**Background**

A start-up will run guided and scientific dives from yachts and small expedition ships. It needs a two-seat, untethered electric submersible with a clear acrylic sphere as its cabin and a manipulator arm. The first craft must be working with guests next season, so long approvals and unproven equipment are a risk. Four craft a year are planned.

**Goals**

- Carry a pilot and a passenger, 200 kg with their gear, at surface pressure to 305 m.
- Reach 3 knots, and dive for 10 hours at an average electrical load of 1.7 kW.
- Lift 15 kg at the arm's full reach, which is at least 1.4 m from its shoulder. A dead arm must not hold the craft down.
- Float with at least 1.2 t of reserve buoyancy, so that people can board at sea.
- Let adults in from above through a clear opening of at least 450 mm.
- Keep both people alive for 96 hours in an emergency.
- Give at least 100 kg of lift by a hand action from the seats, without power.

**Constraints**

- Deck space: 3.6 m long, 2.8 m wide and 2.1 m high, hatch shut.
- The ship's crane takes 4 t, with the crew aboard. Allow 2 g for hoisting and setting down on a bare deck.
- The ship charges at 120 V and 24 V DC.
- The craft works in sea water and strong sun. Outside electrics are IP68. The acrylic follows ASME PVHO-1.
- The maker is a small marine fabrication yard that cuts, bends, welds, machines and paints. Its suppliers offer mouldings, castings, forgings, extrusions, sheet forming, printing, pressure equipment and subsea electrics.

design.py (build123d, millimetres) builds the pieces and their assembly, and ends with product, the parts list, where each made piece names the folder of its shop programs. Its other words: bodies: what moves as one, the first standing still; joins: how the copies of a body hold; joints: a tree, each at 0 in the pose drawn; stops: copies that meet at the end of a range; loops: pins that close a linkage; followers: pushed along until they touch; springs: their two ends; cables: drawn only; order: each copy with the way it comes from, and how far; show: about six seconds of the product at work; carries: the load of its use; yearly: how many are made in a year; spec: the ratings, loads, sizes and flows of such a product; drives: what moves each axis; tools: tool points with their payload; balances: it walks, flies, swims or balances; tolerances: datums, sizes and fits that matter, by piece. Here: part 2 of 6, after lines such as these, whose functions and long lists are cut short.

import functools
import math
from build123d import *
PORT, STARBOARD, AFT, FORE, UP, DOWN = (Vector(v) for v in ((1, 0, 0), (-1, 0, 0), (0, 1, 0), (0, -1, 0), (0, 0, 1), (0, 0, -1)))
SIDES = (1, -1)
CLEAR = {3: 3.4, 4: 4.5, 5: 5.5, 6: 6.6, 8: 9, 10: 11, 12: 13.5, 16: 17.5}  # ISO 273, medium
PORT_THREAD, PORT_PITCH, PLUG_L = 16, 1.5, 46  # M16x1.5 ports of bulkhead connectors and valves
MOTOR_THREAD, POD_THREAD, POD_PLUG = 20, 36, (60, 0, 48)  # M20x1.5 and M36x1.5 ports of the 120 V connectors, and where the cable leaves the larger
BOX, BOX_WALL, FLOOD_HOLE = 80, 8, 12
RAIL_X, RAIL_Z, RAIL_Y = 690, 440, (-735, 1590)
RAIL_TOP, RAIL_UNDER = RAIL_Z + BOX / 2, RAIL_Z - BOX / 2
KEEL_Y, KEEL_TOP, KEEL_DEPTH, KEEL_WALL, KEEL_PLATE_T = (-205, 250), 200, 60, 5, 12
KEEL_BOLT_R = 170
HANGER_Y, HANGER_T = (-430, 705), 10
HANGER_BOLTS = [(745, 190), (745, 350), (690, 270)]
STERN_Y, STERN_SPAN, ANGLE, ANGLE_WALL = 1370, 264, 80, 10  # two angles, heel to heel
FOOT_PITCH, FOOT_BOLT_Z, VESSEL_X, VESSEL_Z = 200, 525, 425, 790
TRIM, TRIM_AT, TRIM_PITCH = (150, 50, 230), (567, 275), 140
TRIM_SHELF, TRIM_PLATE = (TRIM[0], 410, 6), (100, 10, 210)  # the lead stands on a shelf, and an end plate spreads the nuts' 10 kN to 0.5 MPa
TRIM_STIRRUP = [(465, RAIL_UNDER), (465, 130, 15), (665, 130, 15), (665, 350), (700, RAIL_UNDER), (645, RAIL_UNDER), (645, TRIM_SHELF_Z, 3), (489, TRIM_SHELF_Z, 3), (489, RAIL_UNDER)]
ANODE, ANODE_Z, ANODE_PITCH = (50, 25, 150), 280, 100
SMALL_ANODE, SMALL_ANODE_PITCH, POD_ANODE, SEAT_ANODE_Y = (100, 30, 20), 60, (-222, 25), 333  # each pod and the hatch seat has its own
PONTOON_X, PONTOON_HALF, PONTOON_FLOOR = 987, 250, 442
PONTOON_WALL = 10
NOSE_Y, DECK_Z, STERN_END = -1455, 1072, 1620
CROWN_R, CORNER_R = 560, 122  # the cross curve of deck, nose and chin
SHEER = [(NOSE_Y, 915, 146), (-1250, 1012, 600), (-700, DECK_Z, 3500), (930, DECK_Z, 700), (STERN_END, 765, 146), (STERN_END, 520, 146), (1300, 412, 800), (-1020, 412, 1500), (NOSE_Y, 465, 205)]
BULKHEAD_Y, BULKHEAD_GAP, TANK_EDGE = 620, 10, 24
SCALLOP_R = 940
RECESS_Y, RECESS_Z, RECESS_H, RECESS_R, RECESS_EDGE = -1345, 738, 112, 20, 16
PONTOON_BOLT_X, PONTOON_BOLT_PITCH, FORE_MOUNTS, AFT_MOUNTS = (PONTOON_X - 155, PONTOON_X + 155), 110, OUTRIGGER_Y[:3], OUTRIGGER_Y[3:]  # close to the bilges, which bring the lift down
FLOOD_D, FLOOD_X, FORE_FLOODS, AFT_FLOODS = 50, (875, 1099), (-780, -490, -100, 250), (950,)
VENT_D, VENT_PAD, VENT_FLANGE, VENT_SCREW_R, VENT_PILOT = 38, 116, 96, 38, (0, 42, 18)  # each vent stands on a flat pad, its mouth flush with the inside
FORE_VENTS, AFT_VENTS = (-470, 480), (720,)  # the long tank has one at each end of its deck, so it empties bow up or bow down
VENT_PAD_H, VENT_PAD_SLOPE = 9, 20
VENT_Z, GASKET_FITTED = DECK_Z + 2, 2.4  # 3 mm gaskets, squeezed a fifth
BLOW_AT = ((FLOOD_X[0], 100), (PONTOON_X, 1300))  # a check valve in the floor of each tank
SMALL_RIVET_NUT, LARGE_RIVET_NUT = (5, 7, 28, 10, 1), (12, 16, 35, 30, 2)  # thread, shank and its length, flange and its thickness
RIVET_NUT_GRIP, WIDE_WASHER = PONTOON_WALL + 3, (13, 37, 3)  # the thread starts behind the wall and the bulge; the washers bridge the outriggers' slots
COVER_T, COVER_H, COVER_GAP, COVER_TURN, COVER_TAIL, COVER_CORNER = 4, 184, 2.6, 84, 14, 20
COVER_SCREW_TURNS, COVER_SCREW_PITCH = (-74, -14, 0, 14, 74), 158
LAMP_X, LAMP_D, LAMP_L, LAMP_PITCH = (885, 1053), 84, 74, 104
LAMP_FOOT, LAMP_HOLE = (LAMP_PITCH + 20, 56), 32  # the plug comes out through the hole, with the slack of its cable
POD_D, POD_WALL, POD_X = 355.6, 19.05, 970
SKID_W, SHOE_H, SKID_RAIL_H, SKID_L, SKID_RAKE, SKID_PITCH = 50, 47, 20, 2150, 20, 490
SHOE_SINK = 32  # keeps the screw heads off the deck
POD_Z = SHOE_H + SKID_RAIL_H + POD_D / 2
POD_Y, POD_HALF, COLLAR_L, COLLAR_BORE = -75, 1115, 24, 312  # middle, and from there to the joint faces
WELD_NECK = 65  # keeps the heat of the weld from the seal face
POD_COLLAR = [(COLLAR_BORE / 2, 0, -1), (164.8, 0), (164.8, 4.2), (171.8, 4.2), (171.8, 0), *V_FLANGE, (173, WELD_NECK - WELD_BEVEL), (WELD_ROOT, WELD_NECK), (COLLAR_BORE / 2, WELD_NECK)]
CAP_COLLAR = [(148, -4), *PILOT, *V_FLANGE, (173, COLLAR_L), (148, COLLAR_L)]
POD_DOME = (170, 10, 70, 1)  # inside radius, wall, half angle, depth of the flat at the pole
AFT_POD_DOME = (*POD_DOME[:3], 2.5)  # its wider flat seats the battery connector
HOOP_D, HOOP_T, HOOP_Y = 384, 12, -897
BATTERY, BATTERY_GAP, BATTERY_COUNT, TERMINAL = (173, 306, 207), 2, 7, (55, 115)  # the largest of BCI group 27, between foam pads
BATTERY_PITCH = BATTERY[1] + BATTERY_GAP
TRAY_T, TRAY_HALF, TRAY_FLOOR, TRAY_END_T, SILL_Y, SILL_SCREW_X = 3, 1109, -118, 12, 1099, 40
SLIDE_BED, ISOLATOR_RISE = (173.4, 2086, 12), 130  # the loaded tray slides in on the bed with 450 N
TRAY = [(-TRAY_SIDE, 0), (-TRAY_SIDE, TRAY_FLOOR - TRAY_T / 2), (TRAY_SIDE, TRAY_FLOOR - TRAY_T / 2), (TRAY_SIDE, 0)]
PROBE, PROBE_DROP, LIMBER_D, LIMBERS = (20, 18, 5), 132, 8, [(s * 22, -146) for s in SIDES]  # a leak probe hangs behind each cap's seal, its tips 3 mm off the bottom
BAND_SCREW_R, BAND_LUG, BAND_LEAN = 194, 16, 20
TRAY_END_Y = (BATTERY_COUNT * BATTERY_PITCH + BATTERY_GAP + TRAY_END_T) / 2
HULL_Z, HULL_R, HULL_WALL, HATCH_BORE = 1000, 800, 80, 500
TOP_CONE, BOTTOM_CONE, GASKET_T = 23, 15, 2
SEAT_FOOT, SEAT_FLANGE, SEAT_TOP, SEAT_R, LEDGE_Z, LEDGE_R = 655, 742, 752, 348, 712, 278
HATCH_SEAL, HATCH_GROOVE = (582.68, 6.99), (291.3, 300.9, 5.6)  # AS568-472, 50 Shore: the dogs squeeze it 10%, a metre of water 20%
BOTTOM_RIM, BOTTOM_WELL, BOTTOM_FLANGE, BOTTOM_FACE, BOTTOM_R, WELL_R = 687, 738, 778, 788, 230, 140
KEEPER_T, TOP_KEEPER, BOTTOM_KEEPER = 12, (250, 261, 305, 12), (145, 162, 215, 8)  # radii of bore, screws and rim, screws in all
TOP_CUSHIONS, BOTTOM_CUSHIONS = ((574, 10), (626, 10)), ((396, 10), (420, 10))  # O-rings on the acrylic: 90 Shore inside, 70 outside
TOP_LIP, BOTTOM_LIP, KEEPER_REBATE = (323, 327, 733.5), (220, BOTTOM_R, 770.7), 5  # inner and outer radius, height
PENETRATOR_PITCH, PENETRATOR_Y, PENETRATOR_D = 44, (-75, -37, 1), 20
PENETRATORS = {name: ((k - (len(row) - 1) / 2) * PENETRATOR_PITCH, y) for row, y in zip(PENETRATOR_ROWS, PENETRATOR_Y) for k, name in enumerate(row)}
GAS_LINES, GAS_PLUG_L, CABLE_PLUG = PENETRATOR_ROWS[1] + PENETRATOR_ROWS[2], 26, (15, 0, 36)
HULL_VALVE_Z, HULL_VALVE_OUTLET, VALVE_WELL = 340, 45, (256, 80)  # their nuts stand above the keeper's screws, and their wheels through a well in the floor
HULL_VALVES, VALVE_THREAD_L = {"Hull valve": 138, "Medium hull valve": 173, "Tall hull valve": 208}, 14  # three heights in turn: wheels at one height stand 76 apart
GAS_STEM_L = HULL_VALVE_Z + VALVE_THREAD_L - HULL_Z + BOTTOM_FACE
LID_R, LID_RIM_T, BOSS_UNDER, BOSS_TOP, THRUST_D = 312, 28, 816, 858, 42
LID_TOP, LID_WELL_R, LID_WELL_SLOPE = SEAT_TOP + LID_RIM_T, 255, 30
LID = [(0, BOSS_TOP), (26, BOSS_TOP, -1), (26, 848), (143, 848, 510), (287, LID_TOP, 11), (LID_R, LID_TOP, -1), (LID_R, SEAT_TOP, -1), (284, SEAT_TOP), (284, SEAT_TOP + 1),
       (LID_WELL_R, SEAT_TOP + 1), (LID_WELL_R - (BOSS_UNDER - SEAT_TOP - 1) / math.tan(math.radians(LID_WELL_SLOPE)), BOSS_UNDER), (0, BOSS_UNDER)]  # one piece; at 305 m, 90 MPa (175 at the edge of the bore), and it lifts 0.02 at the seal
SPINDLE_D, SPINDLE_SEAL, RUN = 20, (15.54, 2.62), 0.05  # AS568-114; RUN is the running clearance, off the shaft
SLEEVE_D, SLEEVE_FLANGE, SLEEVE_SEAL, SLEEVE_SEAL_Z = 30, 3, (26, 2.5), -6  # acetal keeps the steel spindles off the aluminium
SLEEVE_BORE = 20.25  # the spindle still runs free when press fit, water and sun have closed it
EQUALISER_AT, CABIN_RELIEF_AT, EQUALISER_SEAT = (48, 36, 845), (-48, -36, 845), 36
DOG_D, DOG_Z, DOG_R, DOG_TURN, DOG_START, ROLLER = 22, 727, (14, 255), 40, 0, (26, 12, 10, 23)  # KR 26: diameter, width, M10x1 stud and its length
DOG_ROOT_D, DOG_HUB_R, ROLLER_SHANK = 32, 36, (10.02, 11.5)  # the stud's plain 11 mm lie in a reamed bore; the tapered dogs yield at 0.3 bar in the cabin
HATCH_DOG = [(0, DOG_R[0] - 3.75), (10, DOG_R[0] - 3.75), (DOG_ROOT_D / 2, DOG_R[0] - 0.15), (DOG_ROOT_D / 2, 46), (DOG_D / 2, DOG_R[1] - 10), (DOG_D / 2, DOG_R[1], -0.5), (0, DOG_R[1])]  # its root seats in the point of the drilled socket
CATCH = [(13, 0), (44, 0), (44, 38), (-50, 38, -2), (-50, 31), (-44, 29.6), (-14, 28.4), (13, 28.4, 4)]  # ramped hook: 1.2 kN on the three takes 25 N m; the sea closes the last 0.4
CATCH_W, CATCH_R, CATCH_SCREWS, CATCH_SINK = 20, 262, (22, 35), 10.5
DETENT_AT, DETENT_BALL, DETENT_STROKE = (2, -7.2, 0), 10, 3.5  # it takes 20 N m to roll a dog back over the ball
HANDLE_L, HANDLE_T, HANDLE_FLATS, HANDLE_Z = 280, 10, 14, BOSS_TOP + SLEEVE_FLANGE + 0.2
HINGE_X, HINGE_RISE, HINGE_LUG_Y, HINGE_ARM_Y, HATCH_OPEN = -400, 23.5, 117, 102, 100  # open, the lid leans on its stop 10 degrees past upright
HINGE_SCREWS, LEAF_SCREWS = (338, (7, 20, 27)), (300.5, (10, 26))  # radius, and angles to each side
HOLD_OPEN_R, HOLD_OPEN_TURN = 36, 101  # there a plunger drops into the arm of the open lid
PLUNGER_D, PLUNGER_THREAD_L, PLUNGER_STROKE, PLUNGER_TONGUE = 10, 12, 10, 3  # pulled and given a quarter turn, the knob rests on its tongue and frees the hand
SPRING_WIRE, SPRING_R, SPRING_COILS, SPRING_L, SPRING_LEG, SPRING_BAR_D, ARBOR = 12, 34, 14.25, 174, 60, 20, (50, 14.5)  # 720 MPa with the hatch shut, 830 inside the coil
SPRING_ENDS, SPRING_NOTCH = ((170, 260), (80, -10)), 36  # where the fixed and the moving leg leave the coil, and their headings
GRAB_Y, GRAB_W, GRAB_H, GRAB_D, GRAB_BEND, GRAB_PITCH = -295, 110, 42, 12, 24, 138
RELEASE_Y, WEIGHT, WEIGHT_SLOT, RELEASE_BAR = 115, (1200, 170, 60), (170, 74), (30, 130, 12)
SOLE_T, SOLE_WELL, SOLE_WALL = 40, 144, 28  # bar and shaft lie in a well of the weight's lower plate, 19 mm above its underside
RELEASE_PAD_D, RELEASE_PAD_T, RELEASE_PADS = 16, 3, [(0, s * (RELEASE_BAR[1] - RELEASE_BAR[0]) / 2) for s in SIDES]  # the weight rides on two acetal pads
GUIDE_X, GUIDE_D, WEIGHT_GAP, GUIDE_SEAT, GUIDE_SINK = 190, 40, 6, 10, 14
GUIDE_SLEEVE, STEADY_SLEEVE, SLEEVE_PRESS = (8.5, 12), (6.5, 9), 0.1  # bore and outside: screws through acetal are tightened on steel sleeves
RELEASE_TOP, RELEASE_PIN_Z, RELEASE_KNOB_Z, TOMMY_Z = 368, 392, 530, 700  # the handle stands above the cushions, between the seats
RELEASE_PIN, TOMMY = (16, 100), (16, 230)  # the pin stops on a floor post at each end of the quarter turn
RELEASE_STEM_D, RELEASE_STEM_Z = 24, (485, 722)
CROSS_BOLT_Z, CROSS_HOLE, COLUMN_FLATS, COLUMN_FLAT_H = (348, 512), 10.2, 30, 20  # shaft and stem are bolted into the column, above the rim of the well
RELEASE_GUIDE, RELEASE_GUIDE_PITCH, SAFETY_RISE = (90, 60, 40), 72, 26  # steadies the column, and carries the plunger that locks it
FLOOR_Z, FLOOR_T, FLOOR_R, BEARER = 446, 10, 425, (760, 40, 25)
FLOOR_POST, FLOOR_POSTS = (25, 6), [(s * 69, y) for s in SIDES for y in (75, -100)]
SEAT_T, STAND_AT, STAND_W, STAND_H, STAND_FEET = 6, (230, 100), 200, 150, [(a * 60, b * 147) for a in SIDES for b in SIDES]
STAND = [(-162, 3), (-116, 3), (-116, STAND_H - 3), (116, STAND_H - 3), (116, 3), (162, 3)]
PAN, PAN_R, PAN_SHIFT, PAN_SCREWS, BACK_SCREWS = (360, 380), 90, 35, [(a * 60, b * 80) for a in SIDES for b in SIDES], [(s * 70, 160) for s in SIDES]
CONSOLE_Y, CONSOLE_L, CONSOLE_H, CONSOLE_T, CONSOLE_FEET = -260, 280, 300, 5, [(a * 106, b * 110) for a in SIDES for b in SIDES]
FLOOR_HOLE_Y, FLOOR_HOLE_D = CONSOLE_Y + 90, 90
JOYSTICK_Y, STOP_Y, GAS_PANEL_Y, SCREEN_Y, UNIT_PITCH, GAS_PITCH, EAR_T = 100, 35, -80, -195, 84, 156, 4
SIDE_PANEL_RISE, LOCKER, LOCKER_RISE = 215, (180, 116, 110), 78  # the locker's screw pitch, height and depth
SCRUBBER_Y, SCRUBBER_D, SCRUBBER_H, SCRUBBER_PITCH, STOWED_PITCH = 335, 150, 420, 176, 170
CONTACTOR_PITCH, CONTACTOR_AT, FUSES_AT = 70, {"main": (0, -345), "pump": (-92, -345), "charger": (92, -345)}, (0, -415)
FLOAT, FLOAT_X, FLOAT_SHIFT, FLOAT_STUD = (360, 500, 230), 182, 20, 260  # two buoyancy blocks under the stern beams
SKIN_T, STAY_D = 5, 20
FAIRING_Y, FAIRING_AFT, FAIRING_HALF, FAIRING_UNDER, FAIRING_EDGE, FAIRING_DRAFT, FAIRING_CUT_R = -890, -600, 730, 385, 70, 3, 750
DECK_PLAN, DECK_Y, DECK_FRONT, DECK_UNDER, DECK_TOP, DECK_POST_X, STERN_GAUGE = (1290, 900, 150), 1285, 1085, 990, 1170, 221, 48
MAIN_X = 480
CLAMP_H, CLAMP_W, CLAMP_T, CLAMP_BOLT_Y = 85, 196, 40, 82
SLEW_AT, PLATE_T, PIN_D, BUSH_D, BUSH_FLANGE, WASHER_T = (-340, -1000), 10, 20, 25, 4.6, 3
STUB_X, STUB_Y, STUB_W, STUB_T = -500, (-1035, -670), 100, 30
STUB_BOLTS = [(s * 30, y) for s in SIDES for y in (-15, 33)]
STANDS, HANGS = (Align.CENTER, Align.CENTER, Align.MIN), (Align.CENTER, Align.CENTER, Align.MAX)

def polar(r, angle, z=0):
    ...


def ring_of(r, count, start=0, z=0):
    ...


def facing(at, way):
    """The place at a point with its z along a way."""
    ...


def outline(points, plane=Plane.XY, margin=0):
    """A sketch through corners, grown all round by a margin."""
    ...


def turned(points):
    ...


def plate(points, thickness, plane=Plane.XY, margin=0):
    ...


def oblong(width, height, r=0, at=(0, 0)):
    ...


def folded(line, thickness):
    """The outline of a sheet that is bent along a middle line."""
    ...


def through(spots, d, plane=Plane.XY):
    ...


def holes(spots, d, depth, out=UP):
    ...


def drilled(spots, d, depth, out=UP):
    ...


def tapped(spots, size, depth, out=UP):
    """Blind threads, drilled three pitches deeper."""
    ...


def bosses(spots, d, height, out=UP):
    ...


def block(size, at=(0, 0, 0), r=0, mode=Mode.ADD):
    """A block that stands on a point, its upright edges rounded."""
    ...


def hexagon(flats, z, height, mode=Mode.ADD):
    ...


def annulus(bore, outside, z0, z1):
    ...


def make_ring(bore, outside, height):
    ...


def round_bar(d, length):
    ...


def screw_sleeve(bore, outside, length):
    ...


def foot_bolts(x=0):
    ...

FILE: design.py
def make_stern_beam():
    with BuildPart() as beam:
        plate([(0, 0), (ANGLE, 0), (ANGLE, ANGLE_WALL), (ANGLE_WALL, ANGLE_WALL), (ANGLE_WALL, ANGLE), (0, ANGLE)], 2 * RAIL_X + BOX, Plane.YZ)
        through([(x, z - RAIL_TOP) for at in (-VESSEL_X, 0, VESSEL_X) for x, z in foot_bolts(at)], CLEAR[12], Plane.XZ)
        through([(a * MAIN_X + b * CLAMP_BOLT_Y, STERN_GAUGE) for a in SIDES for b in SIDES] + ears(2 * FLOAT_X, y=STERN_GAUGE), 10)
    return beam.part


def tapped_bar(d, length, size, ends=(1,)):
    with BuildPart() as bar:
        Cylinder(d / 2, length)
        for s in ends:
            tapped([(0, 0, s * length / 2)], size, 2 * size, UP * s)
    return bar.part


def make_deck_post():
    return tapped_bar(STAY_D, DECK_TOP - SKIN_T - RAIL_TOP - ANGLE_WALL, 8)


def make_fairing_stay():
    return tapped_bar(STAY_D, RAIL_Y[0] - FAIRING_Y - SKIN_T, 8)


def make_arm_stub():
    with BuildPart() as stub:
        block((STUB_W, STUB_Y[1] - STUB_Y[0], STUB_T), (0, sum(STUB_Y) / 2 - SLEW_AT[1], 0))
        through(STUB_BOLTS, CLEAR[12])
    return stub.part


def make_trim_weight():
    with BuildPart() as weight:
        Box(*TRIM)
        through([(0, s * TRIM_PITCH / 2) for s in SIDES], CLEAR[16], Plane.XZ)
    return weight.part


def make_trim_stirrup():
    with BuildPart() as stirrup:
        plate(TRIM_STIRRUP, HANGER_T, Plane.XZ)
    return stirrup.part


def make_trim_shelf():
    with BuildPart() as shelf:
        block(TRIM_SHELF)
    return shelf.part


def make_trim_plate():
    with BuildPart() as end:
        plate(oblong(TRIM_PLATE[0], TRIM_PLATE[2], 12), TRIM_PLATE[1], Plane.XZ)
        through([(0, s * TRIM_PITCH / 2) for s in SIDES], CLEAR[16], Plane.XZ)
    return end.part


def make_anode():
    with BuildPart() as anode:
        plate(oblong(ANODE[0], ANODE[2], 20), ANODE[1], Plane.XZ)
        through([(0, s * ANODE_PITCH / 2) for s in SIDES], CLEAR[8], Plane.XZ)
    return anode.part


def make_small_anode():
    with BuildPart() as anode:
        block(SMALL_ANODE, r=14)
        through(ears(SMALL_ANODE_PITCH), CLEAR[6])
    return anode.part


# ---------------------------------------------------------------- pontoons

CROWN_TURN = math.degrees(math.asin((PONTOON_HALF - CORNER_R) / (CROWN_R - CORNER_R)))


def crown_point(turn, out=0):
    """The point of the cross curve whose normal has turned so far: (height from the crown, across)."""
    centre = polar(CROWN_R - CORNER_R, max(-CROWN_TURN, min(CROWN_TURN, turn))) - Vector(CROWN_R, 0)
    return centre + polar(CORNER_R + out, turn)


def crown(out=0, turn=90):
    turns = (-turn, -CROWN_TURN, CROWN_TURN, turn)
    return [Edge.make_three_point_arc(*(crown_point(t, out) for t in (a, (a + b) / 2, b))) for a, b in zip(turns, turns[1:])]


@functools.cache
def pontoon_skin(wall=0):
    """The cross curve swept round the sheer line, between two flat flanks."""
    faces = []
    for run in outline(SHEER, Plane.YZ.offset(PONTOON_X)).edges():
        out = (run % 0).cross(PORT)
        out *= math.copysign(1, out.dot(run @ 0 - Vector(PONTOON_X, 0, RECESS_Z)))
        for arc in crown(-wall):
            arc = Plane(run @ 0, x_dir=out, z_dir=run % 0) * arc
            if run.geom_type == GeomType.LINE:
                faces.append(Face.extrude(arc, run @ 1 - run @ 0))
            else:
                faces.append(Face.revolve(arc, math.degrees(run.length / run.radius), Axis(run.arc_center, (run % 0).cross(run % 0.5))))
    rims = [[e for f in faces for e in f.edges() if all(abs((e @ t).X - PONTOON_X - s * (PONTOON_HALF - wall)) < 1e-4 for t in (0, 1))] for s in SIDES]
    with BuildPart() as skin:
        add(Solid(Shell(faces + [Face(Wire(rim)) for rim in rims])).fix())
        split(bisect_by=Plane.XY.offset(PONTOON_FLOOR + wall))
    return skin.part


@functools.cache
def tank_body(end, wall=0):
    """The fore (-1) or aft (1) tank as a solid; with a wall, the room in it."""
    with BuildPart() as body:
        add(pontoon_skin(wall))
        split(bisect_by=Plane((0, BULKHEAD_Y + end * (BULKHEAD_GAP / 2 + wall), 0), z_dir=AFT * end))
        fillet(body.faces().filter_by(Plane.XZ).edges(), TANK_EDGE - wall)
        pad = VENT_PAD / 2 - wall * math.tan(math.radians(VENT_PAD_SLOPE / 2))
        with Locations(*[(PONTOON_X, y, VENT_Z - wall) for y in (FORE_VENTS, AFT_VENTS)[end > 0]]):
            Cone(pad + VENT_PAD_H / math.tan(math.radians(VENT_PAD_SLOPE)), pad, VENT_PAD_H, rotation=(0, 0, 90), align=HANGS)
        if end < 0:
            with Locations((0, 0, HULL_Z)):
                Sphere(SCALLOP_R + wall, rotation=(0, 0, 180), mode=Mode.SUBTRACT)
            fillet(body.faces().filter_by(GeomType.SPHERE).edges(), TANK_EDGE - wall)
            extrude(outline(oblong(300, RECESS_H, RECESS_R, (RECESS_Y - 150, RECESS_Z)), Plane.YZ, wall), 2 * PONTOON_X, mode=Mode.SUBTRACT)
            lip = [e for e in body.edges() if e.center().Y < RECESS_Y + wall + 1 and abs(e.center().Z - RECESS_Z) < RECESS_H / 2 + wall + 1]
            fillet([e for e in lip if e.geom_type != GeomType.LINE or abs((e % 0).X) < 0.9], RECESS_EDGE - wall)
    return body.part


def pontoon_bolts(mounts, z=0, side=1):
    return [(side * x, y + s * PONTOON_BOLT_PITCH / 2, z) for x in PONTOON_BOLT_X for y in mounts for s in SIDES]


def vent_screws(z=0):
    return ring_of(VENT_SCREW_R, 4, 45, z)


def tank_openings(mounts, floods, vents, blow):
    """Holes for rivet nuts, flood ports, the vents and the blow valve."""
    pads = [Vector(PONTOON_X, y, VENT_Z) for y in vents]
    holes(pontoon_bolts(mounts, PONTOON_FLOOR) + [(*blow, PONTOON_FLOOR)], LARGE_RIVET_NUT[1], 2 * PONTOON_WALL, DOWN)
    holes([(x, y, PONTOON_FLOOR) for x in FLOOD_X for y in floods], FLOOD_D, 2 * PONTOON_WALL, DOWN)
    holes(pads, VENT_D, 2 * PONTOON_WALL)
    holes([pad + p for pad in pads for p in vent_screws()], SMALL_RIVET_NUT[1], 2 * PONTOON_WALL)


NOSE = Plane((0, 0, 0), x_dir=FORE, z_dir=UP)
NOSE_AT = Vector(PONTOON_X, NOSE_Y, RECESS_Z)


def cover_screws(out):
    """Point and outward way of each screw of a lamp cover, from the tip of the nose: a row along each edge, and one in the middle of each end."""
    spots = [(turn, s * COVER_SCREW_PITCH / 2) for turn in COVER_SCREW_TURNS for s in SIDES] + [(s * COVER_TURN, 0) for s in SIDES]
    return [(NOSE.from_local_coords(crown_point(turn, out) + UP * z), NOSE.from_local_coords(polar(1, turn))) for turn, z in spots]


def fore_tank(lamps):
    with BuildPart() as tank:
        add(tank_body(-1))
        add(tank_body(-1, PONTOON_WALL), mode=Mode.SUBTRACT)
        tank_openings(FORE_MOUNTS, FORE_FLOODS, FORE_VENTS, BLOW_AT[0])
        holes([(x, RECESS_Y, RECESS_Z) for x in lamps], LAMP_HOLE, 2 * PONTOON_WALL, FORE)
        holes([(x + s * LAMP_PITCH / 2, RECESS_Y, RECESS_Z) for x in lamps for s in SIDES], SMALL_RIVET_NUT[1], 2 * PONTOON_WALL, FORE)
        with Locations(*[facing(NOSE_AT + at, out) for at, out in cover_screws(1)]):
            Cylinder(SMALL_RIVET_NUT[1] / 2, 2 * PONTOON_WALL, align=HANGS, mode=Mode.SUBTRACT)
    return tank.part


def make_port_pontoon():
    return fore_tank(LAMP_X[:1])


def make_starboard_pontoon():
    with BuildPart() as tank:
        mirror(fore_tank(LAMP_X), Plane.YZ)
    return tank.part


def make_aft_pontoon():
    with BuildPart() as tank:
        add(tank_body(1))
        add(tank_body(1, PONTOON_WALL), mode=Mode.SUBTRACT)
        tank_openings(AFT_MOUNTS, AFT_FLOODS, AFT_VENTS, BLOW_AT[1])
    return tank.part


def nose_prism(out, height):
    """The nose seen from above, its flanks carried on with draft."""
    tails = [crown_point(s * COVER_TURN, out) + polar(COVER_TAIL + 20, s * (COVER_TURN + 90)) for s in SIDES]
    back = Wire.make_polygon([crown_point(COVER_TURN, out), *tails, crown_point(-COVER_TURN, out)], close=False)
    with BuildPart() as prism:
        extrude(NOSE * Face(Wire(crown(out, COVER_TURN) + list(back.edges()))), height / 2, both=True)
    return prism.part


def make_lamp_cover():
    with BuildPart() as cover:
        add(nose_prism(COVER_GAP + COVER_T, COVER_H))
        add(nose_prism(COVER_GAP, COVER_H), mode=Mode.SUBTRACT)
        split(bisect_by=Plane.XZ.offset(round(crown_point(COVER_TURN).X) - COVER_TAIL))
        fillet(cover.edges().filter_by(Axis.X), COVER_CORNER)
        with Locations(*[facing(at, out) for at, out in cover_screws(COVER_T)]):
            Cylinder(3, 3 * COVER_T, mode=Mode.SUBTRACT)
    return cover.part


def make_cover_washer():
    return make_ring(5, 13, 2)


def make_vent_gasket():
    with BuildPart() as seal:
        turned(annulus(VENT_D, VENT_FLANGE, 0, 3))
        through(vent_screws(), SMALL_RIVET_NUT[3] + 0.5)
    return seal.part


def make_lamp_gasket():
    with BuildPart() as seal:
        block((*LAMP_FOOT, 3), r=16)
        through([(0, 0)], LAMP_HOLE)
        through(ears(LAMP_PITCH), SMALL_RIVET_NUT[3] + 0.5)
    return seal.part


def make_lamp():
    with BuildPart() as lamp:
        turned([(0, -PLUG_L), (7, -PLUG_L), (10, -36), (10, 4), (LAMP_D / 2 - 4, 4), (LAMP_D / 2 - 4, LAMP_L - 16), (LAMP_D / 2, LAMP_L - 16), (LAMP_D / 2, LAMP_L, -2), (28, LAMP_L), (28, LAMP_L - 8), (0, LAMP_L - 8)])
        block((*LAMP_FOOT, 4), r=16)
        through([(s * LAMP_PITCH / 2, 0) for s in SIDES], CLEAR[5])
    return lamp.part


def make_lamp_lens():
    with BuildPart() as lens:
        turned([(0, LAMP_L - 8), (28, LAMP_L - 8), (28, LAMP_L - 1), (10, LAMP_L - 6), (6, LAMP_L - 1), (0, LAMP_L - 1)])
    return lens.part


def make_rivet_nut(size, shank, length, flange, rim):
    with BuildPart() as insert:
        turned([(size / 2 + 0.2, rim), (flange / 2, rim), (flange / 2, 0), (shank / 2, 0), (shank / 2, -length), (0, -length), (0, 2 - length), (size / 2, 2 - length),
                (size / 2, -RIVET_NUT_GRIP), (size / 2 + 0.2, -RIVET_NUT_GRIP)])
    return insert.part


def make_open_rivet_nut():
    with BuildPart() as insert:
        add(make_rivet_nut(*LARGE_RIVET_NUT))
        through([(0, 0)], LARGE_RIVET_NUT[0])
    return insert.part


def make_blow_valve():
    with BuildPart() as valve:
        Cylinder(LARGE_RIVET_NUT[0] / 2, 30, align=HANGS)
        Cylinder(11, 20, align=STANDS)
        hexagon(17, 20, 6)
    return valve.part


def make_vent_valve():
    mouth = -GASKET_FITTED - PONTOON_WALL
    with BuildPart() as valve:
        turned([(0, mouth), (VENT_D / 2 - 1, mouth, -1), (VENT_D / 2 - 1, 0), (VENT_FLANGE / 2, 0), (VENT_FLANGE / 2, 5), (30, 5), (30, 42, -3), (0, 42)])
        bosses([VENT_PILOT], 12, 20, FORE)
        holes(ring_of(17, 6, z=42), 13, 5)
        through(vent_screws(), CLEAR[5])
    return valve.part


# ---------------------------------------------------------------- battery pods and skids


def pipe(d, wall, length):
    with BuildPart() as tube:
        turned(annulus(d - 2 * wall, d, -length / 2, length / 2))
    return tube.part


def make_pod_tube():
    return pipe(POD_D, POD_WALL, 2 * (POD_HALF - WELD_NECK))


def make_pod_collar():
    with BuildPart() as collar:
        turned(POD_COLLAR)
    return collar.part


def make_cap_collar():
    with BuildPart() as collar:
        turned(CAP_COLLAR)
    return collar.part


def shell(inside, wall, last, first):
    """A zone of a hollow sphere about the origin, between two angles from +z."""
    with BuildPart() as zone:
        with BuildSketch(Plane.XZ):
            with BuildLine():
                for r in (inside, inside + wall):
                    CenterArc((0, 0), r, 90 - last, last - first)
                for angle in (first, last):
                    Line(polar(inside, 90 - angle), polar(inside + wall, 90 - angle))
            make_face()
        revolve(axis=Axis.Z)
    return zone.part


def spun(inside, wall, angle, flat):
    with BuildPart() as head:
        with BuildSketch(Plane.XZ):
            with BuildLine():
                for r in (inside, inside + wall):
                    arc = CenterArc((0, 0), r, 90 - angle, angle - math.degrees(math.acos(1 - flat / r)))
                    Line(arc @ 1, (0, r - flat))
                Line(polar(inside, 90 - angle), polar(inside + wall, 90 - angle))
                Line((0, inside - flat), (0, inside + wall - flat))
            make_face()
        revolve(axis=Axis.Z)
    return head.part


def rim_height(dome):
    return polar(dome[0], dome[2]).X


def ported_dome(sizes, port):
    with BuildPart() as dome:
        add(spun(*sizes))
        through([(0, 0)], port)
    return dome.part


def make_pod_dome():
    return ported_dome(POD_DOME, PORT_THREAD)


def make_aft_pod_dome():
    return ported_dome(AFT_POD_DOME, POD_THREAD)


def cap_height(dome):
    return COLLAR_L - rim_height(dome) + sum(dome[:2]) - dome[3]


def make_pod_band():
    with BuildPart() as band:
        turned([(175, 11), (183, 8), (184, 7), (184, -7), (183, -8), (175, -11), (175, -14), (187, -11), (187, 11), (175, 14)])
        for s in SIDES:
            block((15, 2 * BAND_LUG, 16), (s * (BAND_SCREW_R - 1.5), 0, -8), 1)
        split(bisect_by=Plane.XZ.offset(1))
        through([(BAND_SCREW_R, 0)], CLEAR[6], Plane.XZ)
        through([(-BAND_SCREW_R, 0)], 6, Plane.XZ)
    return band.part


def hoop(ear=None):
    with BuildPart() as ring:
        with BuildSketch(Plane.XZ):
            Circle(HOOP_D / 2)
            if ear:
                add(outline(ear))
            Circle(POD_D / 2 + 0.1, mode=Mode.SUBTRACT)
            Rectangle(SKID_W + 1, HOOP_D, align=(Align.CENTER, Align.MAX), mode=Mode.SUBTRACT)
        extrude(amount=HOOP_T / 2, both=True)
    return ring.part


def make_pod_hoop():
    return hoop()


def make_pod_bracket():
    with BuildPart() as bracket:
        add(hoop([(-70, 172), (-305, 135, 25), (-305, -85, 25), (-90, -165)]))
        through([(x - POD_X, z - POD_Z) for x, z in HANGER_BOLTS], CLEAR[16] + 1, Plane.XZ)
        through([(POD_ANODE[0], POD_ANODE[1] + s * SMALL_ANODE_PITCH / 2) for s in SIDES], 6, Plane.XZ)
    return bracket.part


def skid_screws():
    return [(0, k * SKID_PITCH) for k in range(-2, 3)]


def make_skid_rail():
    with BuildPart() as rail:
        block((SKID_W, SKID_L, SKID_RAIL_H))
        through(skid_screws(), 10)
    return rail.part


def make_skid_shoe():
    rake = SHOE_H * math.tan(math.radians(SKID_RAKE))
    with BuildPart() as shoe:
        plate([(rake - SKID_L / 2, 0), (SKID_L / 2 - rake, 0), (SKID_L / 2, SHOE_H), (-SKID_L / 2, SHOE_H)], SKID_W, Plane.YZ)
        with Locations(*[facing(p, DOWN) for p in skid_screws()]):
            CounterSinkHole(CLEAR[10] / 2, SHOE_SINK / 2, counter_sink_angle=90)
    return shoe.part


def make_tray_sill():
    with BuildPart() as sill:
        Cylinder(COLLAR_BORE / 2 - 0.1, TRAY_END_T, rotation=(90, 0, 0))
        split(bisect_by=Plane.XY.offset(TRAY_FLOOR - TRAY_T), keep=Keep.BOTTOM)
        tapped([(s * SILL_SCREW_X, 0, TRAY_FLOOR - TRAY_T) for s in SIDES], 6, 15)
        through([(0, -PROBE_DROP)], 4, Plane.XZ)
        through(LIMBERS, LIMBER_D, Plane.XZ)
    return sill.part


def make_slide_bed():
    with BuildPart() as bed:
        block(SLIDE_BED)
    return bed.part


def make_battery_tray():
    with BuildPart() as tray:
        plate(folded(TRAY, TRAY_T), 2 * TRAY_HALF, Plane.XZ)
        through([(a * SILL_SCREW_X, b * SILL_Y) for a in SIDES for b in SIDES], 8)
    return tray.part


def make_tray_end():
    with BuildPart() as end:
        plate([(-78, 0), (78, 0), (78, 110), (25, BATTERY[2]), (-25, BATTERY[2]), (-78, 110)], TRAY_END_T, Plane.XZ)
        extrude(outline(oblong(100, 34, 16, (0, 45)), Plane.XZ), TRAY_END_T, both=True, mode=Mode.SUBTRACT)  # to pull it by
        through([(0, ISOLATOR_RISE + s * CONTACTOR_PITCH / 2) for s in SIDES], 5, Plane.XZ)
        tapped([(0, 0, BATTERY[2])], 6, 15)
    return end.part


def make_battery_bar():
    with BuildPart() as bar:
        block((30, 2 * TRAY_END_Y + 24, 12))
        through([(0, s * TRAY_END_Y) for s in SIDES], 8)
    return bar.part


def make_battery():
    with BuildPart() as battery:
        plate(oblong(BATTERY[0], BATTERY[2], -5, (0, BATTERY[2] / 2)), BATTERY[1], Plane.XZ)
        bosses([(TERMINAL[0], s * TERMINAL[1], BATTERY[2]) for s in SIDES], 18, 18)
    return battery.part


def make_battery_pad():
    with BuildPart() as pad:
        block((150, 1.5 * BATTERY_GAP, 100), (0, 0, 10))
    return pad.part


def make_tray_liner():
    with BuildPart() as strip:
        block((1.5 * BATTERY_GAP, BATTERY_COUNT * BATTERY_PITCH - 6, 50), (0, 0, 40))
    return strip.part


def make_battery_fuse():
    with BuildPart() as fuse:
        turned([(9, 4), (15, 4), (15, 34, -3), (0, 34), (0, 18), (9, 18)])
    return fuse.part


def make_relief_valve():
    with BuildPart() as valve:
        Cylinder(PORT_THREAD / 2, 30, align=HANGS)
        hexagon(21, 0, 12)
    return valve.part


def make_leak_probe():
    with BuildPart() as probe:
        block(PROBE, (0, -3, 0), 2)
        bosses(ears(10, y=-11, z=PROBE[2] / 2), 2, 10, FORE)
        through([(0, 0)], CLEAR[4])
    return probe.part


# ---------------------------------------------------------------- pressure hull and hatch


def make_upper_hemisphere():
    return shell(HULL_R - HULL_WALL, HULL_WALL, 90, TOP_CONE)


def make_lower_hemisphere():
    return shell(HULL_R - HULL_WALL, HULL_WALL, 90, BOTTOM_CONE)


def on_cone(angle, z, inside=GASKET_T):
    return z * math.tan(math.radians(angle)) - inside / math.cos(math.radians(angle)), z


def cone_span(angle):
    return polar(HULL_R - HULL_WALL, angle).X, polar(HULL_R, angle).X


def gasket(angle):
    z0, z1 = cone_span(angle)
    with BuildPart() as cone:
        turned([on_cone(angle, z0), on_cone(angle, z0, 0), on_cone(angle, z1, 0), on_cone(angle, z1)])
    return cone.part


def make_top_gasket():
    return gasket(TOP_CONE)


def make_bottom_gasket():
    return gasket(BOTTOM_CONE)


def insert_flank(angle, foot, flange):
    r, z = on_cone(angle, cone_span(angle)[1])
    return [on_cone(angle, foot), (r, z), (r, flange)]


def lip(sizes, flange):
    inner, outer, z = sizes
    return [(inner, flange), (inner, z), (outer, z)]


def keeper_screws(keeper, z):
    return ring_of(keeper[1], keeper[3], 180 / keeper[3], z)


SEAT = [(HATCH_BORE / 2, SEAT_FOOT), *insert_flank(TOP_CONE, SEAT_FOOT, SEAT_FLANGE), *lip(TOP_LIP, SEAT_FLANGE), (TOP_LIP[1], SEAT_FLANGE), (SEAT_R, SEAT_FLANGE), (SEAT_R, SEAT_TOP),
        (HATCH_GROOVE[1], SEAT_TOP), (HATCH_GROOVE[1], SEAT_TOP - HATCH_GROOVE[2]), (HATCH_GROOVE[0], SEAT_TOP - HATCH_GROOVE[2]), (HATCH_GROOVE[0], SEAT_TOP),
        (LEDGE_R, SEAT_TOP, -1), (LEDGE_R, LEDGE_Z), (HATCH_BORE / 2, LEDGE_Z, -1)]
BOTTOM_PLATE = [(0, BOTTOM_WELL), (WELL_R, BOTTOM_WELL), (WELL_R, BOTTOM_RIM, -1), *insert_flank(BOTTOM_CONE, BOTTOM_RIM, BOTTOM_FLANGE), *lip(BOTTOM_LIP, BOTTOM_FLANGE), (BOTTOM_R, BOTTOM_FACE), (0, BOTTOM_FACE)]
CATCHES = [Rot(0, 0, DOG_START + 120 * k) * Pos(CATCH_R, 0, LEDGE_Z) for k in range(3)]
DETENT = CATCHES[0] * Pos(DETENT_AT)


def hinge_screws(sizes, z=0):
    return [polar(sizes[0], 180 + s * turn, z) for s in SIDES for turn in sizes[1]]


def sleeve_bore(at):
    with Locations(at):
        CounterSinkHole(SLEEVE_D / 2, SLEEVE_D / 2 + 1, counter_sink_angle=90)


def make_hatch_seat():
    with BuildPart() as seat:
        turned(SEAT)
        through(hinge_screws(HINGE_SCREWS), CLEAR[8])
        through(ears(SMALL_ANODE_PITCH, y=SEAT_ANODE_Y), 6)
        tapped(keeper_screws(TOP_KEEPER, SEAT_FOOT), 8, 20, DOWN)
        tapped([(at * Pos(0, y, 0)).position for at in CATCHES for y in CATCH_SCREWS], 6, 14)
        tapped([DETENT.position], 16, 25)
    return seat.part


def make_bottom_plate():  # lies turned over about x in the hull
    with BuildPart() as bottom:
        turned(BOTTOM_PLATE)
        through([(x, -y) for x, y in PENETRATORS.values()], PENETRATOR_D + 0.5)
        sleeve_bore((0, -RELEASE_Y, BOTTOM_FACE))
        tapped(keeper_screws(BOTTOM_KEEPER, BOTTOM_RIM), 8, 20, DOWN)
        tapped([(x, -y, BOTTOM_WELL) for x, y in FLOOR_POSTS], 12, 20, DOWN)
        tapped(ring_of(KEEL_BOLT_R, 6, z=BOTTOM_FACE), 12, 26)
    return bottom.part


def keeper(sizes, cushions):
    """Half of a split retaining ring."""
    with BuildPart() as half:
        turned(annulus(2 * sizes[0], 2 * sizes[2], -KEEPER_T, -KEEPER_REBATE))
        turned(annulus(2 * sizes[0], cushions[0][0], -KEEPER_REBATE, 0))
        through(keeper_screws(sizes, 0), CLEAR[8])
        split(bisect_by=Plane.XZ.offset(1))
    return half.part


def make_top_keeper():
    return keeper(TOP_KEEPER, TOP_CUSHIONS)


def make_bottom_keeper():
    return keeper(BOTTOM_KEEPER, BOTTOM_CUSHIONS)


def penetrator_stem():
    Cylinder(PENETRATOR_D / 2, BOTTOM_FACE - BOTTOM_WELL + 30, align=HANGS)
    hexagon(30, 0, 14)


def make_gas_penetrator():
    with BuildPart() as body:
        penetrator_stem()
        Cylinder(PORT_THREAD / 2, GAS_STEM_L, align=HANGS)
        hexagon(14, 0, GAS_PLUG_L)
    return body.part


def make_cable_penetrator():
    with BuildPart() as body:
        penetrator_stem()
        Cylinder(10, PLUG_L, align=STANDS)
        bosses([CABLE_PLUG], 16, CABLE_PLUG[0], STARBOARD)
    return body.part


def make_hull_valve(height):
    with BuildPart() as valve:
        hexagon(19, 0, 20)
        turned([(0, 20), (9, 20), (9, 62, -2), (5, 62), (5, height - 16), (13, height - 16, -1), (13, height, -2), (0, height)])
        holes([(0, 0, 0)], PORT_THREAD, VALVE_THREAD_L, DOWN)
    return valve.part


def make_penetrator_nut():
    with BuildPart() as lock:
        hexagon(30, 0, 10)
        Hole(PENETRATOR_D / 2)
    return lock.part

def make_dog_catch():
    with BuildPart() as catch:
        plate(CATCH, CATCH_W, Plane.YZ)
        through([(0, y) for y in CATCH_SCREWS], CLEAR[6])
        holes([(0, y, CATCH[2][1]) for y in CATCH_SCREWS], 11, CATCH_SINK)
    return catch.part


def make_detent():
    with BuildPart() as body:
        turned([(0, -24), (8, -24, -1), (8, 0), (4.8, 0), (5.05, -1), (5.05, -DETENT_BALL), (0, -DETENT_BALL)])
    return body.part


def make_detent_ball():
    with BuildPart() as ball:
        with Locations((0, 0, DETENT_STROKE - DETENT_BALL / 2)):
            Sphere(DETENT_BALL / 2)
    return ball.part


def make_plunger():
    with BuildPart() as body:
        hexagon(19, 0, 8)
        bosses([(0, 0, -PLUNGER_THREAD_L)], PORT_THREAD, PLUNGER_THREAD_L + 20)
        through([(0, 0)], PLUNGER_D + 0.1)
        holes([(0, 0, PLUNGER_STROKE + 4)], 13, PLUNGER_STROKE + 2)
        block((20, PLUNGER_TONGUE + 0.4, PLUNGER_STROKE), (0, 0, 20 - PLUNGER_STROKE), mode=Mode.SUBTRACT)
    return body.part


def make_plunger_pin():
    r, tip = PLUNGER_D / 2, -PLUNGER_THREAD_L - PLUNGER_STROKE
    with BuildPart() as bolt:
        turned([(0, tip), (r, tip, -0.5), (r, 2), (6.4, 2), (6.4, 4), (r, 4), (r, 20.2), (14, 26, 2), (14, 40, 4), (0, 40)])
        block((PORT_THREAD, PLUNGER_TONGUE, PLUNGER_STROKE + 4), (0, 0, 20.1 - PLUNGER_STROKE))
    return bolt.part


def make_hinge_plate():
    root = HINGE_X - SPRING_NOTCH
    with BuildPart() as shelf:
        plate([(root, -137, 10), (-320, -170, 20), (-285, -170), (-285, 170), (-320, 170, 20), (root, 137, 10)], PLATE_T, Plane.XY.offset(SEAT_FLANGE - PLATE_T / 2))
        block((4 * SPRING_NOTCH, 2 * HINGE_ARM_Y - PLATE_T, PLATE_T), (root, 0, SEAT_FLANGE - PLATE_T), 3, Mode.SUBTRACT)
        through([(0, 0)], 2 * TOP_LIP[1] + 1)
        through(hinge_screws(HINGE_SCREWS), 8)
    return shelf.part


def make_hinge_leaf():
    with BuildPart() as leaf:
        block((110, 290, PLATE_T), (-275, 0, LID_TOP), 25)
        through([(0, 0)], 2 * (LEAF_SCREWS[0] - 10.5))
        through(hinge_screws(LEAF_SCREWS), CLEAR[8])
    return leaf.part


def make_hinge_lug():
    with BuildPart() as lug:
        plate([(-SPRING_NOTCH, -HINGE_RISE), (64, -HINGE_RISE), (14, 54, 16), (-34, 54, 16), (-80, -25, 20), (-80, -64, 18), (-SPRING_NOTCH, -64, 18)], PLATE_T, Plane.XZ)
        through([SPRING_ANCHOR_AT], SPRING_BAR_D + 0.4, Plane.XZ)
        through([polar(HOLD_OPEN_R, HOLD_OPEN_TURN)], PORT_THREAD, Plane.XZ)
        through([(0, 0)], PIN_D + 0.8, Plane.XZ)  # the lid finds its seat in this play
    return lug.part


SPRING_ANCHOR_AT, SPRING_BAR_AT = (polar(SPRING_R + (SPRING_WIRE + SPRING_BAR_D) / 2, at) + polar(SPRING_LEG - 8, heading) for at, heading in SPRING_ENDS)


def make_hinge_arm():
    """Its heel meets the hinge plate when the lid is open."""
    heel = [polar(HINGE_RISE, 270 - HATCH_OPEN) + polar(run, 180 - HATCH_OPEN) for run in (38, -25)]
    sole = LID_TOP + PLATE_T - SEAT_FLANGE - HINGE_RISE
    with BuildPart() as arm:
        plate([(heel[0].X, heel[0].Y, 4), (heel[1].X, heel[1].Y, 22), (54, heel[1].Y, 14), (70, sole - PLATE_T), (70, sole), (122, sole), (122, sole + 12, 6), (62, 64, 18)], PLATE_T, Plane.XZ)
        through([polar(HOLD_OPEN_R, HOLD_OPEN_TURN - HATCH_OPEN)], PLUNGER_D + 1, Plane.XZ)
        through([(0, 0)], BUSH_D, Plane.XZ)
        through([SPRING_BAR_AT], SPRING_BAR_D + 0.4, Plane.XZ)
    return arm.part


def make_spring_bar():
    return round_bar(SPRING_BAR_D, 2 * HINGE_ARM_Y + PLATE_T)


def make_spring_anchor():
    return round_bar(SPRING_BAR_D, 2 * HINGE_LUG_Y + PLATE_T)


def make_hinge_pin():
    return pin(2 * HINGE_LUG_Y + PLATE_T)


def make_spring_arbor():
    return pipe(*ARBOR, 2 * HINGE_ARM_Y - PLATE_T - 1)


def spring_tips():
    return [polar(SPRING_R, at, s * SPRING_L / 2) + polar(SPRING_LEG, heading) for s, (at, heading) in zip((-1, 1), SPRING_ENDS)]


def make_hatch_spring():
    coil = Edge.make_helix(SPRING_L / SPRING_COILS, SPRING_L, SPRING_R, (0, 0, -SPRING_L / 2), lefthand=True).rotate(Axis.Z, SPRING_ENDS[0][0])
    with BuildPart() as spring:
        with BuildSketch(Plane(coil @ 0, z_dir=coil % 0)):
            Circle(SPRING_WIRE / 2)
        sweep(path=coil, is_frenet=True)
        extrude(spring.faces().filter_by(GeomType.PLANE), SPRING_LEG)
    return spring.part


def make_hatch_lid():
    with BuildPart() as lid:
        turned(LID)
        sleeve_bore((0, 0, BOSS_TOP))
        for at in (EQUALISER_AT, CABIN_RELIEF_AT):
            through([at], PENETRATOR_D + 0.5)
            holes([Vector(at) + UP * 10], EQUALISER_SEAT, 10)
        tapped(hinge_screws(LEAF_SCREWS, LID_TOP), 8, 17)
        tapped(ears(GRAB_PITCH, y=GRAB_Y, z=LID_TOP), 6, 14)
    return lid.part


def make_equalising_valve():
    with BuildPart() as valve:
        turned([(0, -70), (9, -70, -1), (9, -48), (4, -48), (4, -43), (PENETRATOR_D / 2, -43), (PENETRATOR_D / 2, 8), (4, 8), (4, 11), (14, 11, -1), (14, 23, -2), (0, 23)])
        hexagon(30, 0, 8)
    return valve.part


def make_cabin_relief_valve():
    with BuildPart() as valve:
        turned([(0, -43), (PENETRATOR_D / 2, -43), (PENETRATOR_D / 2, 8), (14, 8), (14, 23, -2), (0, 23)])
        hexagon(30, 0, 8)
        holes(ring_of(8, 6, z=23), 5, 3)
    return valve.part


def make_grab_handle():
    with BuildPart() as handle:
        with BuildLine(Plane.XZ) as path:
            FilletPolyline((-GRAB_W / 2, 0), (-GRAB_W / 2, GRAB_H), (GRAB_W / 2, GRAB_H), (GRAB_W / 2, 0), radius=GRAB_BEND)
        with BuildSketch():
            with Locations((-GRAB_W / 2, 0)):
                Circle(GRAB_D / 2)
        sweep(path=path.line)
        for foot in ears((GRAB_W + GRAB_PITCH) / 2):
            block((30, 15, EAR_T), foot, 7)
        through(ears(GRAB_PITCH), CLEAR[6])
    return handle.part


def groove(r, z, depth=2.1, width=3.6):
    return [(r, z - width / 2), (r - depth, z - width / 2), (r - depth, z + width / 2), (r, z + width / 2)]


STEM_R = (SPINDLE_D - RUN) / 2
LOCK_SEALS, RELEASE_SEALS = (BOSS_TOP - 24, BOSS_TOP - 10), (HULL_Z - BOTTOM_FACE + 12, HULL_Z - BOTTOM_FACE + 28)
LOCK_SPINDLE = [(0, DOG_Z - 25), (DOG_HUB_R, DOG_Z - 25, -2), (DOG_HUB_R, DOG_Z + 25, -2), (20, DOG_Z + 25), (20, BOSS_UNDER - 2, -0.5), (STEM_R, BOSS_UNDER - 2),
                *groove(STEM_R, LOCK_SEALS[0]), *groove(STEM_R, LOCK_SEALS[1]), (STEM_R, HANDLE_Z + HANDLE_T - 0.7, -1), (0, HANDLE_Z + HANDLE_T - 0.7)]
SLEEVE_R, SLEEVE_END = SLEEVE_D / 2 + 0.04, BOSS_UNDER - BOSS_TOP + 0.2
SLEEVE = [(SLEEVE_BORE / 2, SLEEVE_END, -1), (SLEEVE_R, SLEEVE_END, -1), *groove(SLEEVE_R, SLEEVE_SEAL_Z, 1.95, 3.2), (SLEEVE_R, 0), (THRUST_D / 2, 0), (THRUST_D / 2, SLEEVE_FLANGE, -0.5), (SLEEVE_BORE / 2, SLEEVE_FLANGE, -1)]
WEIGHT_UNDER = KEEL_TOP - WEIGHT_GAP - WEIGHT[2]
BAR_TOP, COLLAR_TOP = WEIGHT_UNDER - RELEASE_PAD_T, HULL_Z - BOTTOM_FACE - SLEEVE_FLANGE - 0.3  # the collar bears the 1 kN with which the sea pushes the shaft inward
RELEASE_SHAFT = [(0, BAR_TOP - RELEASE_BAR[2] - 6), (STEM_R, BAR_TOP - RELEASE_BAR[2] - 6, -1), (STEM_R, COLLAR_TOP - 8), (18, COLLAR_TOP - 8, -1), (18, COLLAR_TOP, -0.5), (STEM_R, COLLAR_TOP),
                 *groove(STEM_R, RELEASE_SEALS[0]), *groove(STEM_R, RELEASE_SEALS[1]), (STEM_R, RELEASE_TOP, -1), (0, RELEASE_TOP)]
RELEASE_PAD = [(0, -10), (RELEASE_PAD_D / 2 + 0.04, -10, -1), (RELEASE_PAD_D / 2 + 0.04, 0), (RELEASE_BAR[0] / 2, 0), (RELEASE_BAR[0] / 2, RELEASE_PAD_T, -0.5), (0, RELEASE_PAD_T)]
RELEASE_COLUMN = [(0, RELEASE_TOP + 2), (SPINDLE_D / 2, RELEASE_TOP + 2), (SPINDLE_D / 2, HULL_Z - BOTTOM_WELL + 2, -0.5), (17, HULL_Z - BOTTOM_WELL + 2, -0.5), (17, RELEASE_KNOB_Z, -2), (0, RELEASE_KNOB_Z)]


def make_lock_spindle():
    with BuildPart() as spindle:
        turned(LOCK_SPINDLE)
        for s in SIDES:
            block((30, 10, 20), (0, s * (HANDLE_FLATS / 2 + 4.95), HANDLE_Z), mode=Mode.SUBTRACT)
        tapped([(0, 0, LOCK_SPINDLE[-1][1])], 8, 16)
        for way in ring_of(1, 3, DOG_START):
            drilled([way * DOG_HUB_R + UP * DOG_Z], DOG_ROOT_D + 0.5, DOG_HUB_R - DOG_R[0], way)
    return spindle.part


def make_spindle_sleeve():
    with BuildPart() as liner:
        turned(SLEEVE)
    return liner.part


def make_hatch_dog():  # the three dogs are the inside handle as well
    tip, (_, _, stud, depth) = [(0, 0, DOG_R[1])], ROLLER
    with BuildPart() as dog:
        turned(HATCH_DOG)
        holes(tip, *ROLLER_SHANK)
        holes(tip, stud, depth + 2)
        drilled(tip, stud - 1, depth + 5)
    return dog.part


def make_dog_roller():
    with BuildPart() as roller:
        d, width, stud, length = ROLLER
        turned([(0, -length), (stud / 2, -length), (stud / 2, 0), (8.5, 0), (8.5, 1), (d / 2, 1, -0.5), (d / 2, width + 1, -0.5), (0, width + 1)])
        hexagon(5, width + 1, -5, Mode.SUBTRACT)
    return roller.part


def make_lock_handle():
    with BuildPart() as handle:
        with BuildSketch():
            SlotOverall(HANDLE_L, 22)
            Circle(22)
        extrude(amount=HANDLE_T)
        block((SPINDLE_D + 1, HANDLE_FLATS + 0.2, HANDLE_T), r=1, mode=Mode.SUBTRACT)
    return handle.part


def make_thrust_washer():
    return make_ring(SPINDLE_D + 0.4, THRUST_D, 2)


def make_release_pad():
    with BuildPart() as pad:
        turned(RELEASE_PAD)
    return pad.part


def make_release_guide():
    with BuildPart() as guide:
        block(RELEASE_GUIDE)
        through([(0, 0)], 35)
        through(ears(RELEASE_GUIDE_PITCH), STEADY_SLEEVE[1])
        holes([(0, -RELEASE_GUIDE[1] / 2, SAFETY_RISE)], PORT_THREAD, RELEASE_GUIDE[1] / 2, FORE)
    return guide.part


def make_steady_sleeve():
    with BuildPart() as sleeve:
        turned(screw_sleeve(*STEADY_SLEEVE, RELEASE_GUIDE[2]))
    return sleeve.part


def make_release_stem():
    with BuildPart() as stem:
        bosses([(0, 0, RELEASE_STEM_Z[0])], RELEASE_STEM_D, RELEASE_STEM_Z[1] - RELEASE_STEM_Z[0])
        through([(0, CROSS_BOLT_Z[1])], CROSS_HOLE, Plane.YZ)
        through([(0, TOMMY_Z)], TOMMY[0] + 0.5, Plane.XZ)
        holes([(0, 0, RELEASE_STEM_Z[1])], 8, RELEASE_STEM_Z[1] - TOMMY_Z)
    return stem.part


def make_release_handle():  # 100 N at each end drops the weight
    return round_bar(*TOMMY)


def make_drop_weight():
    with BuildPart() as weight:
        block(WEIGHT, r=60)
        block((*WEIGHT_SLOT, WEIGHT[2]), r=30, mode=Mode.SUBTRACT)
        through(ears(2 * GUIDE_X), GUIDE_D)
    return weight.part


def make_drop_weight_sole():
    with BuildPart() as sole:
        block((*WEIGHT[:2], SOLE_T), r=60)
        Cylinder(SOLE_WELL / 2 + SOLE_WALL, SOLE_T, align=STANDS)
        through([(0, 0)], SOLE_WELL)
        through(ears(2 * GUIDE_X), GUIDE_D)
    return sole.part


def make_release_shaft():
    with BuildPart() as shaft:
        turned(RELEASE_SHAFT)
        through([(0, CROSS_BOLT_Z[0])], CROSS_HOLE, Plane.YZ)
    return shaft.part


def make_release_bar():
    with BuildPart() as bar:
        with BuildSketch():
            SlotOverall(RELEASE_BAR[1], RELEASE_BAR[0], rotation=90)
            Circle(25)
        extrude(amount=RELEASE_BAR[2])
        Hole(SPINDLE_D / 2 + 0.1)
        through(RELEASE_PADS, RELEASE_PAD_D)
    return bar.part


def make_release_column():
    with BuildPart() as column:
        turned(RELEASE_COLUMN)
        through([(0, RELEASE_PIN_Z)], RELEASE_PIN[0], Plane.XZ)
        for z in CROSS_BOLT_Z:
            for at in ears(COLUMN_FLATS + 10, z=z - COLUMN_FLAT_H / 2):
                block((10, 40, COLUMN_FLAT_H), at, mode=Mode.SUBTRACT)
            through([(0, z)], CROSS_HOLE, Plane.YZ)
        drilled([(0, 0, RELEASE_KNOB_Z)], RELEASE_STEM_D + 0.5, RELEASE_KNOB_Z - RELEASE_STEM_Z[0] + 1)
        holes([polar(20, -45, FLOOR_Z + SAFETY_RISE)], PLUNGER_D + 0.5, 40, polar(1, -45))
    return column.part


# ---------------------------------------------------------------- cabin


def ears(pitch, x=0, y=0, z=0):
    return [(x + s * pitch / 2, y, z) for s in SIDES]


def eared_base(pitch, depth):
    """The foot of a bought unit, for two M5 screws."""
    block((pitch + 16, depth, EAR_T), r=5)
    through(ears(pitch), CLEAR[5])


def make_floor_post():
    return pipe(*FLOOR_POST, FLOOR_Z - FLOOR_T - BEARER[2] - HULL_Z + BOTTOM_WELL)


def make_floor_bearer():
    with BuildPart() as bearer:
        block(BEARER)
        through(ears(2 * FLOOR_POSTS[0][0]), CLEAR[12])
    return bearer.part


def make_floor_half():
    with BuildPart() as floor:
        Cylinder(FLOOR_R, FLOOR_T)
        split(bisect_by=Plane.YZ.offset(1))
        through([(0, RELEASE_Y)], 50)
        through([(0, FLOOR_HOLE_Y)], FLOOR_HOLE_D)  # cables and pipes
        block((*VALVE_WELL, 2 * FLOOR_T), (0, sum(PENETRATOR_Y[1:]) / 2, -FLOOR_T), 15, Mode.SUBTRACT)
        through(FLOOR_POSTS, CLEAR[12])
        through(ears(RELEASE_GUIDE_PITCH, y=RELEASE_Y), 6)
        through([(STAND_AT[0] + x, STAND_AT[1] + y) for x, y in STAND_FEET] + [(x, CONSOLE_Y + y) for x, y in CONSOLE_FEET], 6)
        through(ears(SCRUBBER_PITCH, y=SCRUBBER_Y) + ears(STOWED_PITCH, *STAND_AT) + ears(UNIT_PITCH, y=CONSOLE_Y - 60), 5)
    return floor.part


def make_seat_stand():
    with BuildPart() as stand:
        plate(folded(STAND, SEAT_T), STAND_W, Plane.YZ)
        through(STAND_FEET, 8)
        through(PAN_SCREWS, 6)
        holes(ears(LOCKER[0], y=STAND[1][0] - SEAT_T / 2, z=LOCKER_RISE), 5, SEAT_T, FORE)
    return stand.part


def make_seat_pan():
    with BuildPart() as pan:
        plate(oblong(*PAN, PAN_R, (PAN_SHIFT, 0)), SEAT_T)
        through(PAN_SCREWS, CLEAR[6])
        through([(x + PAN_SHIFT, y) for x, y in BACK_SCREWS], 6)
    return pan.part
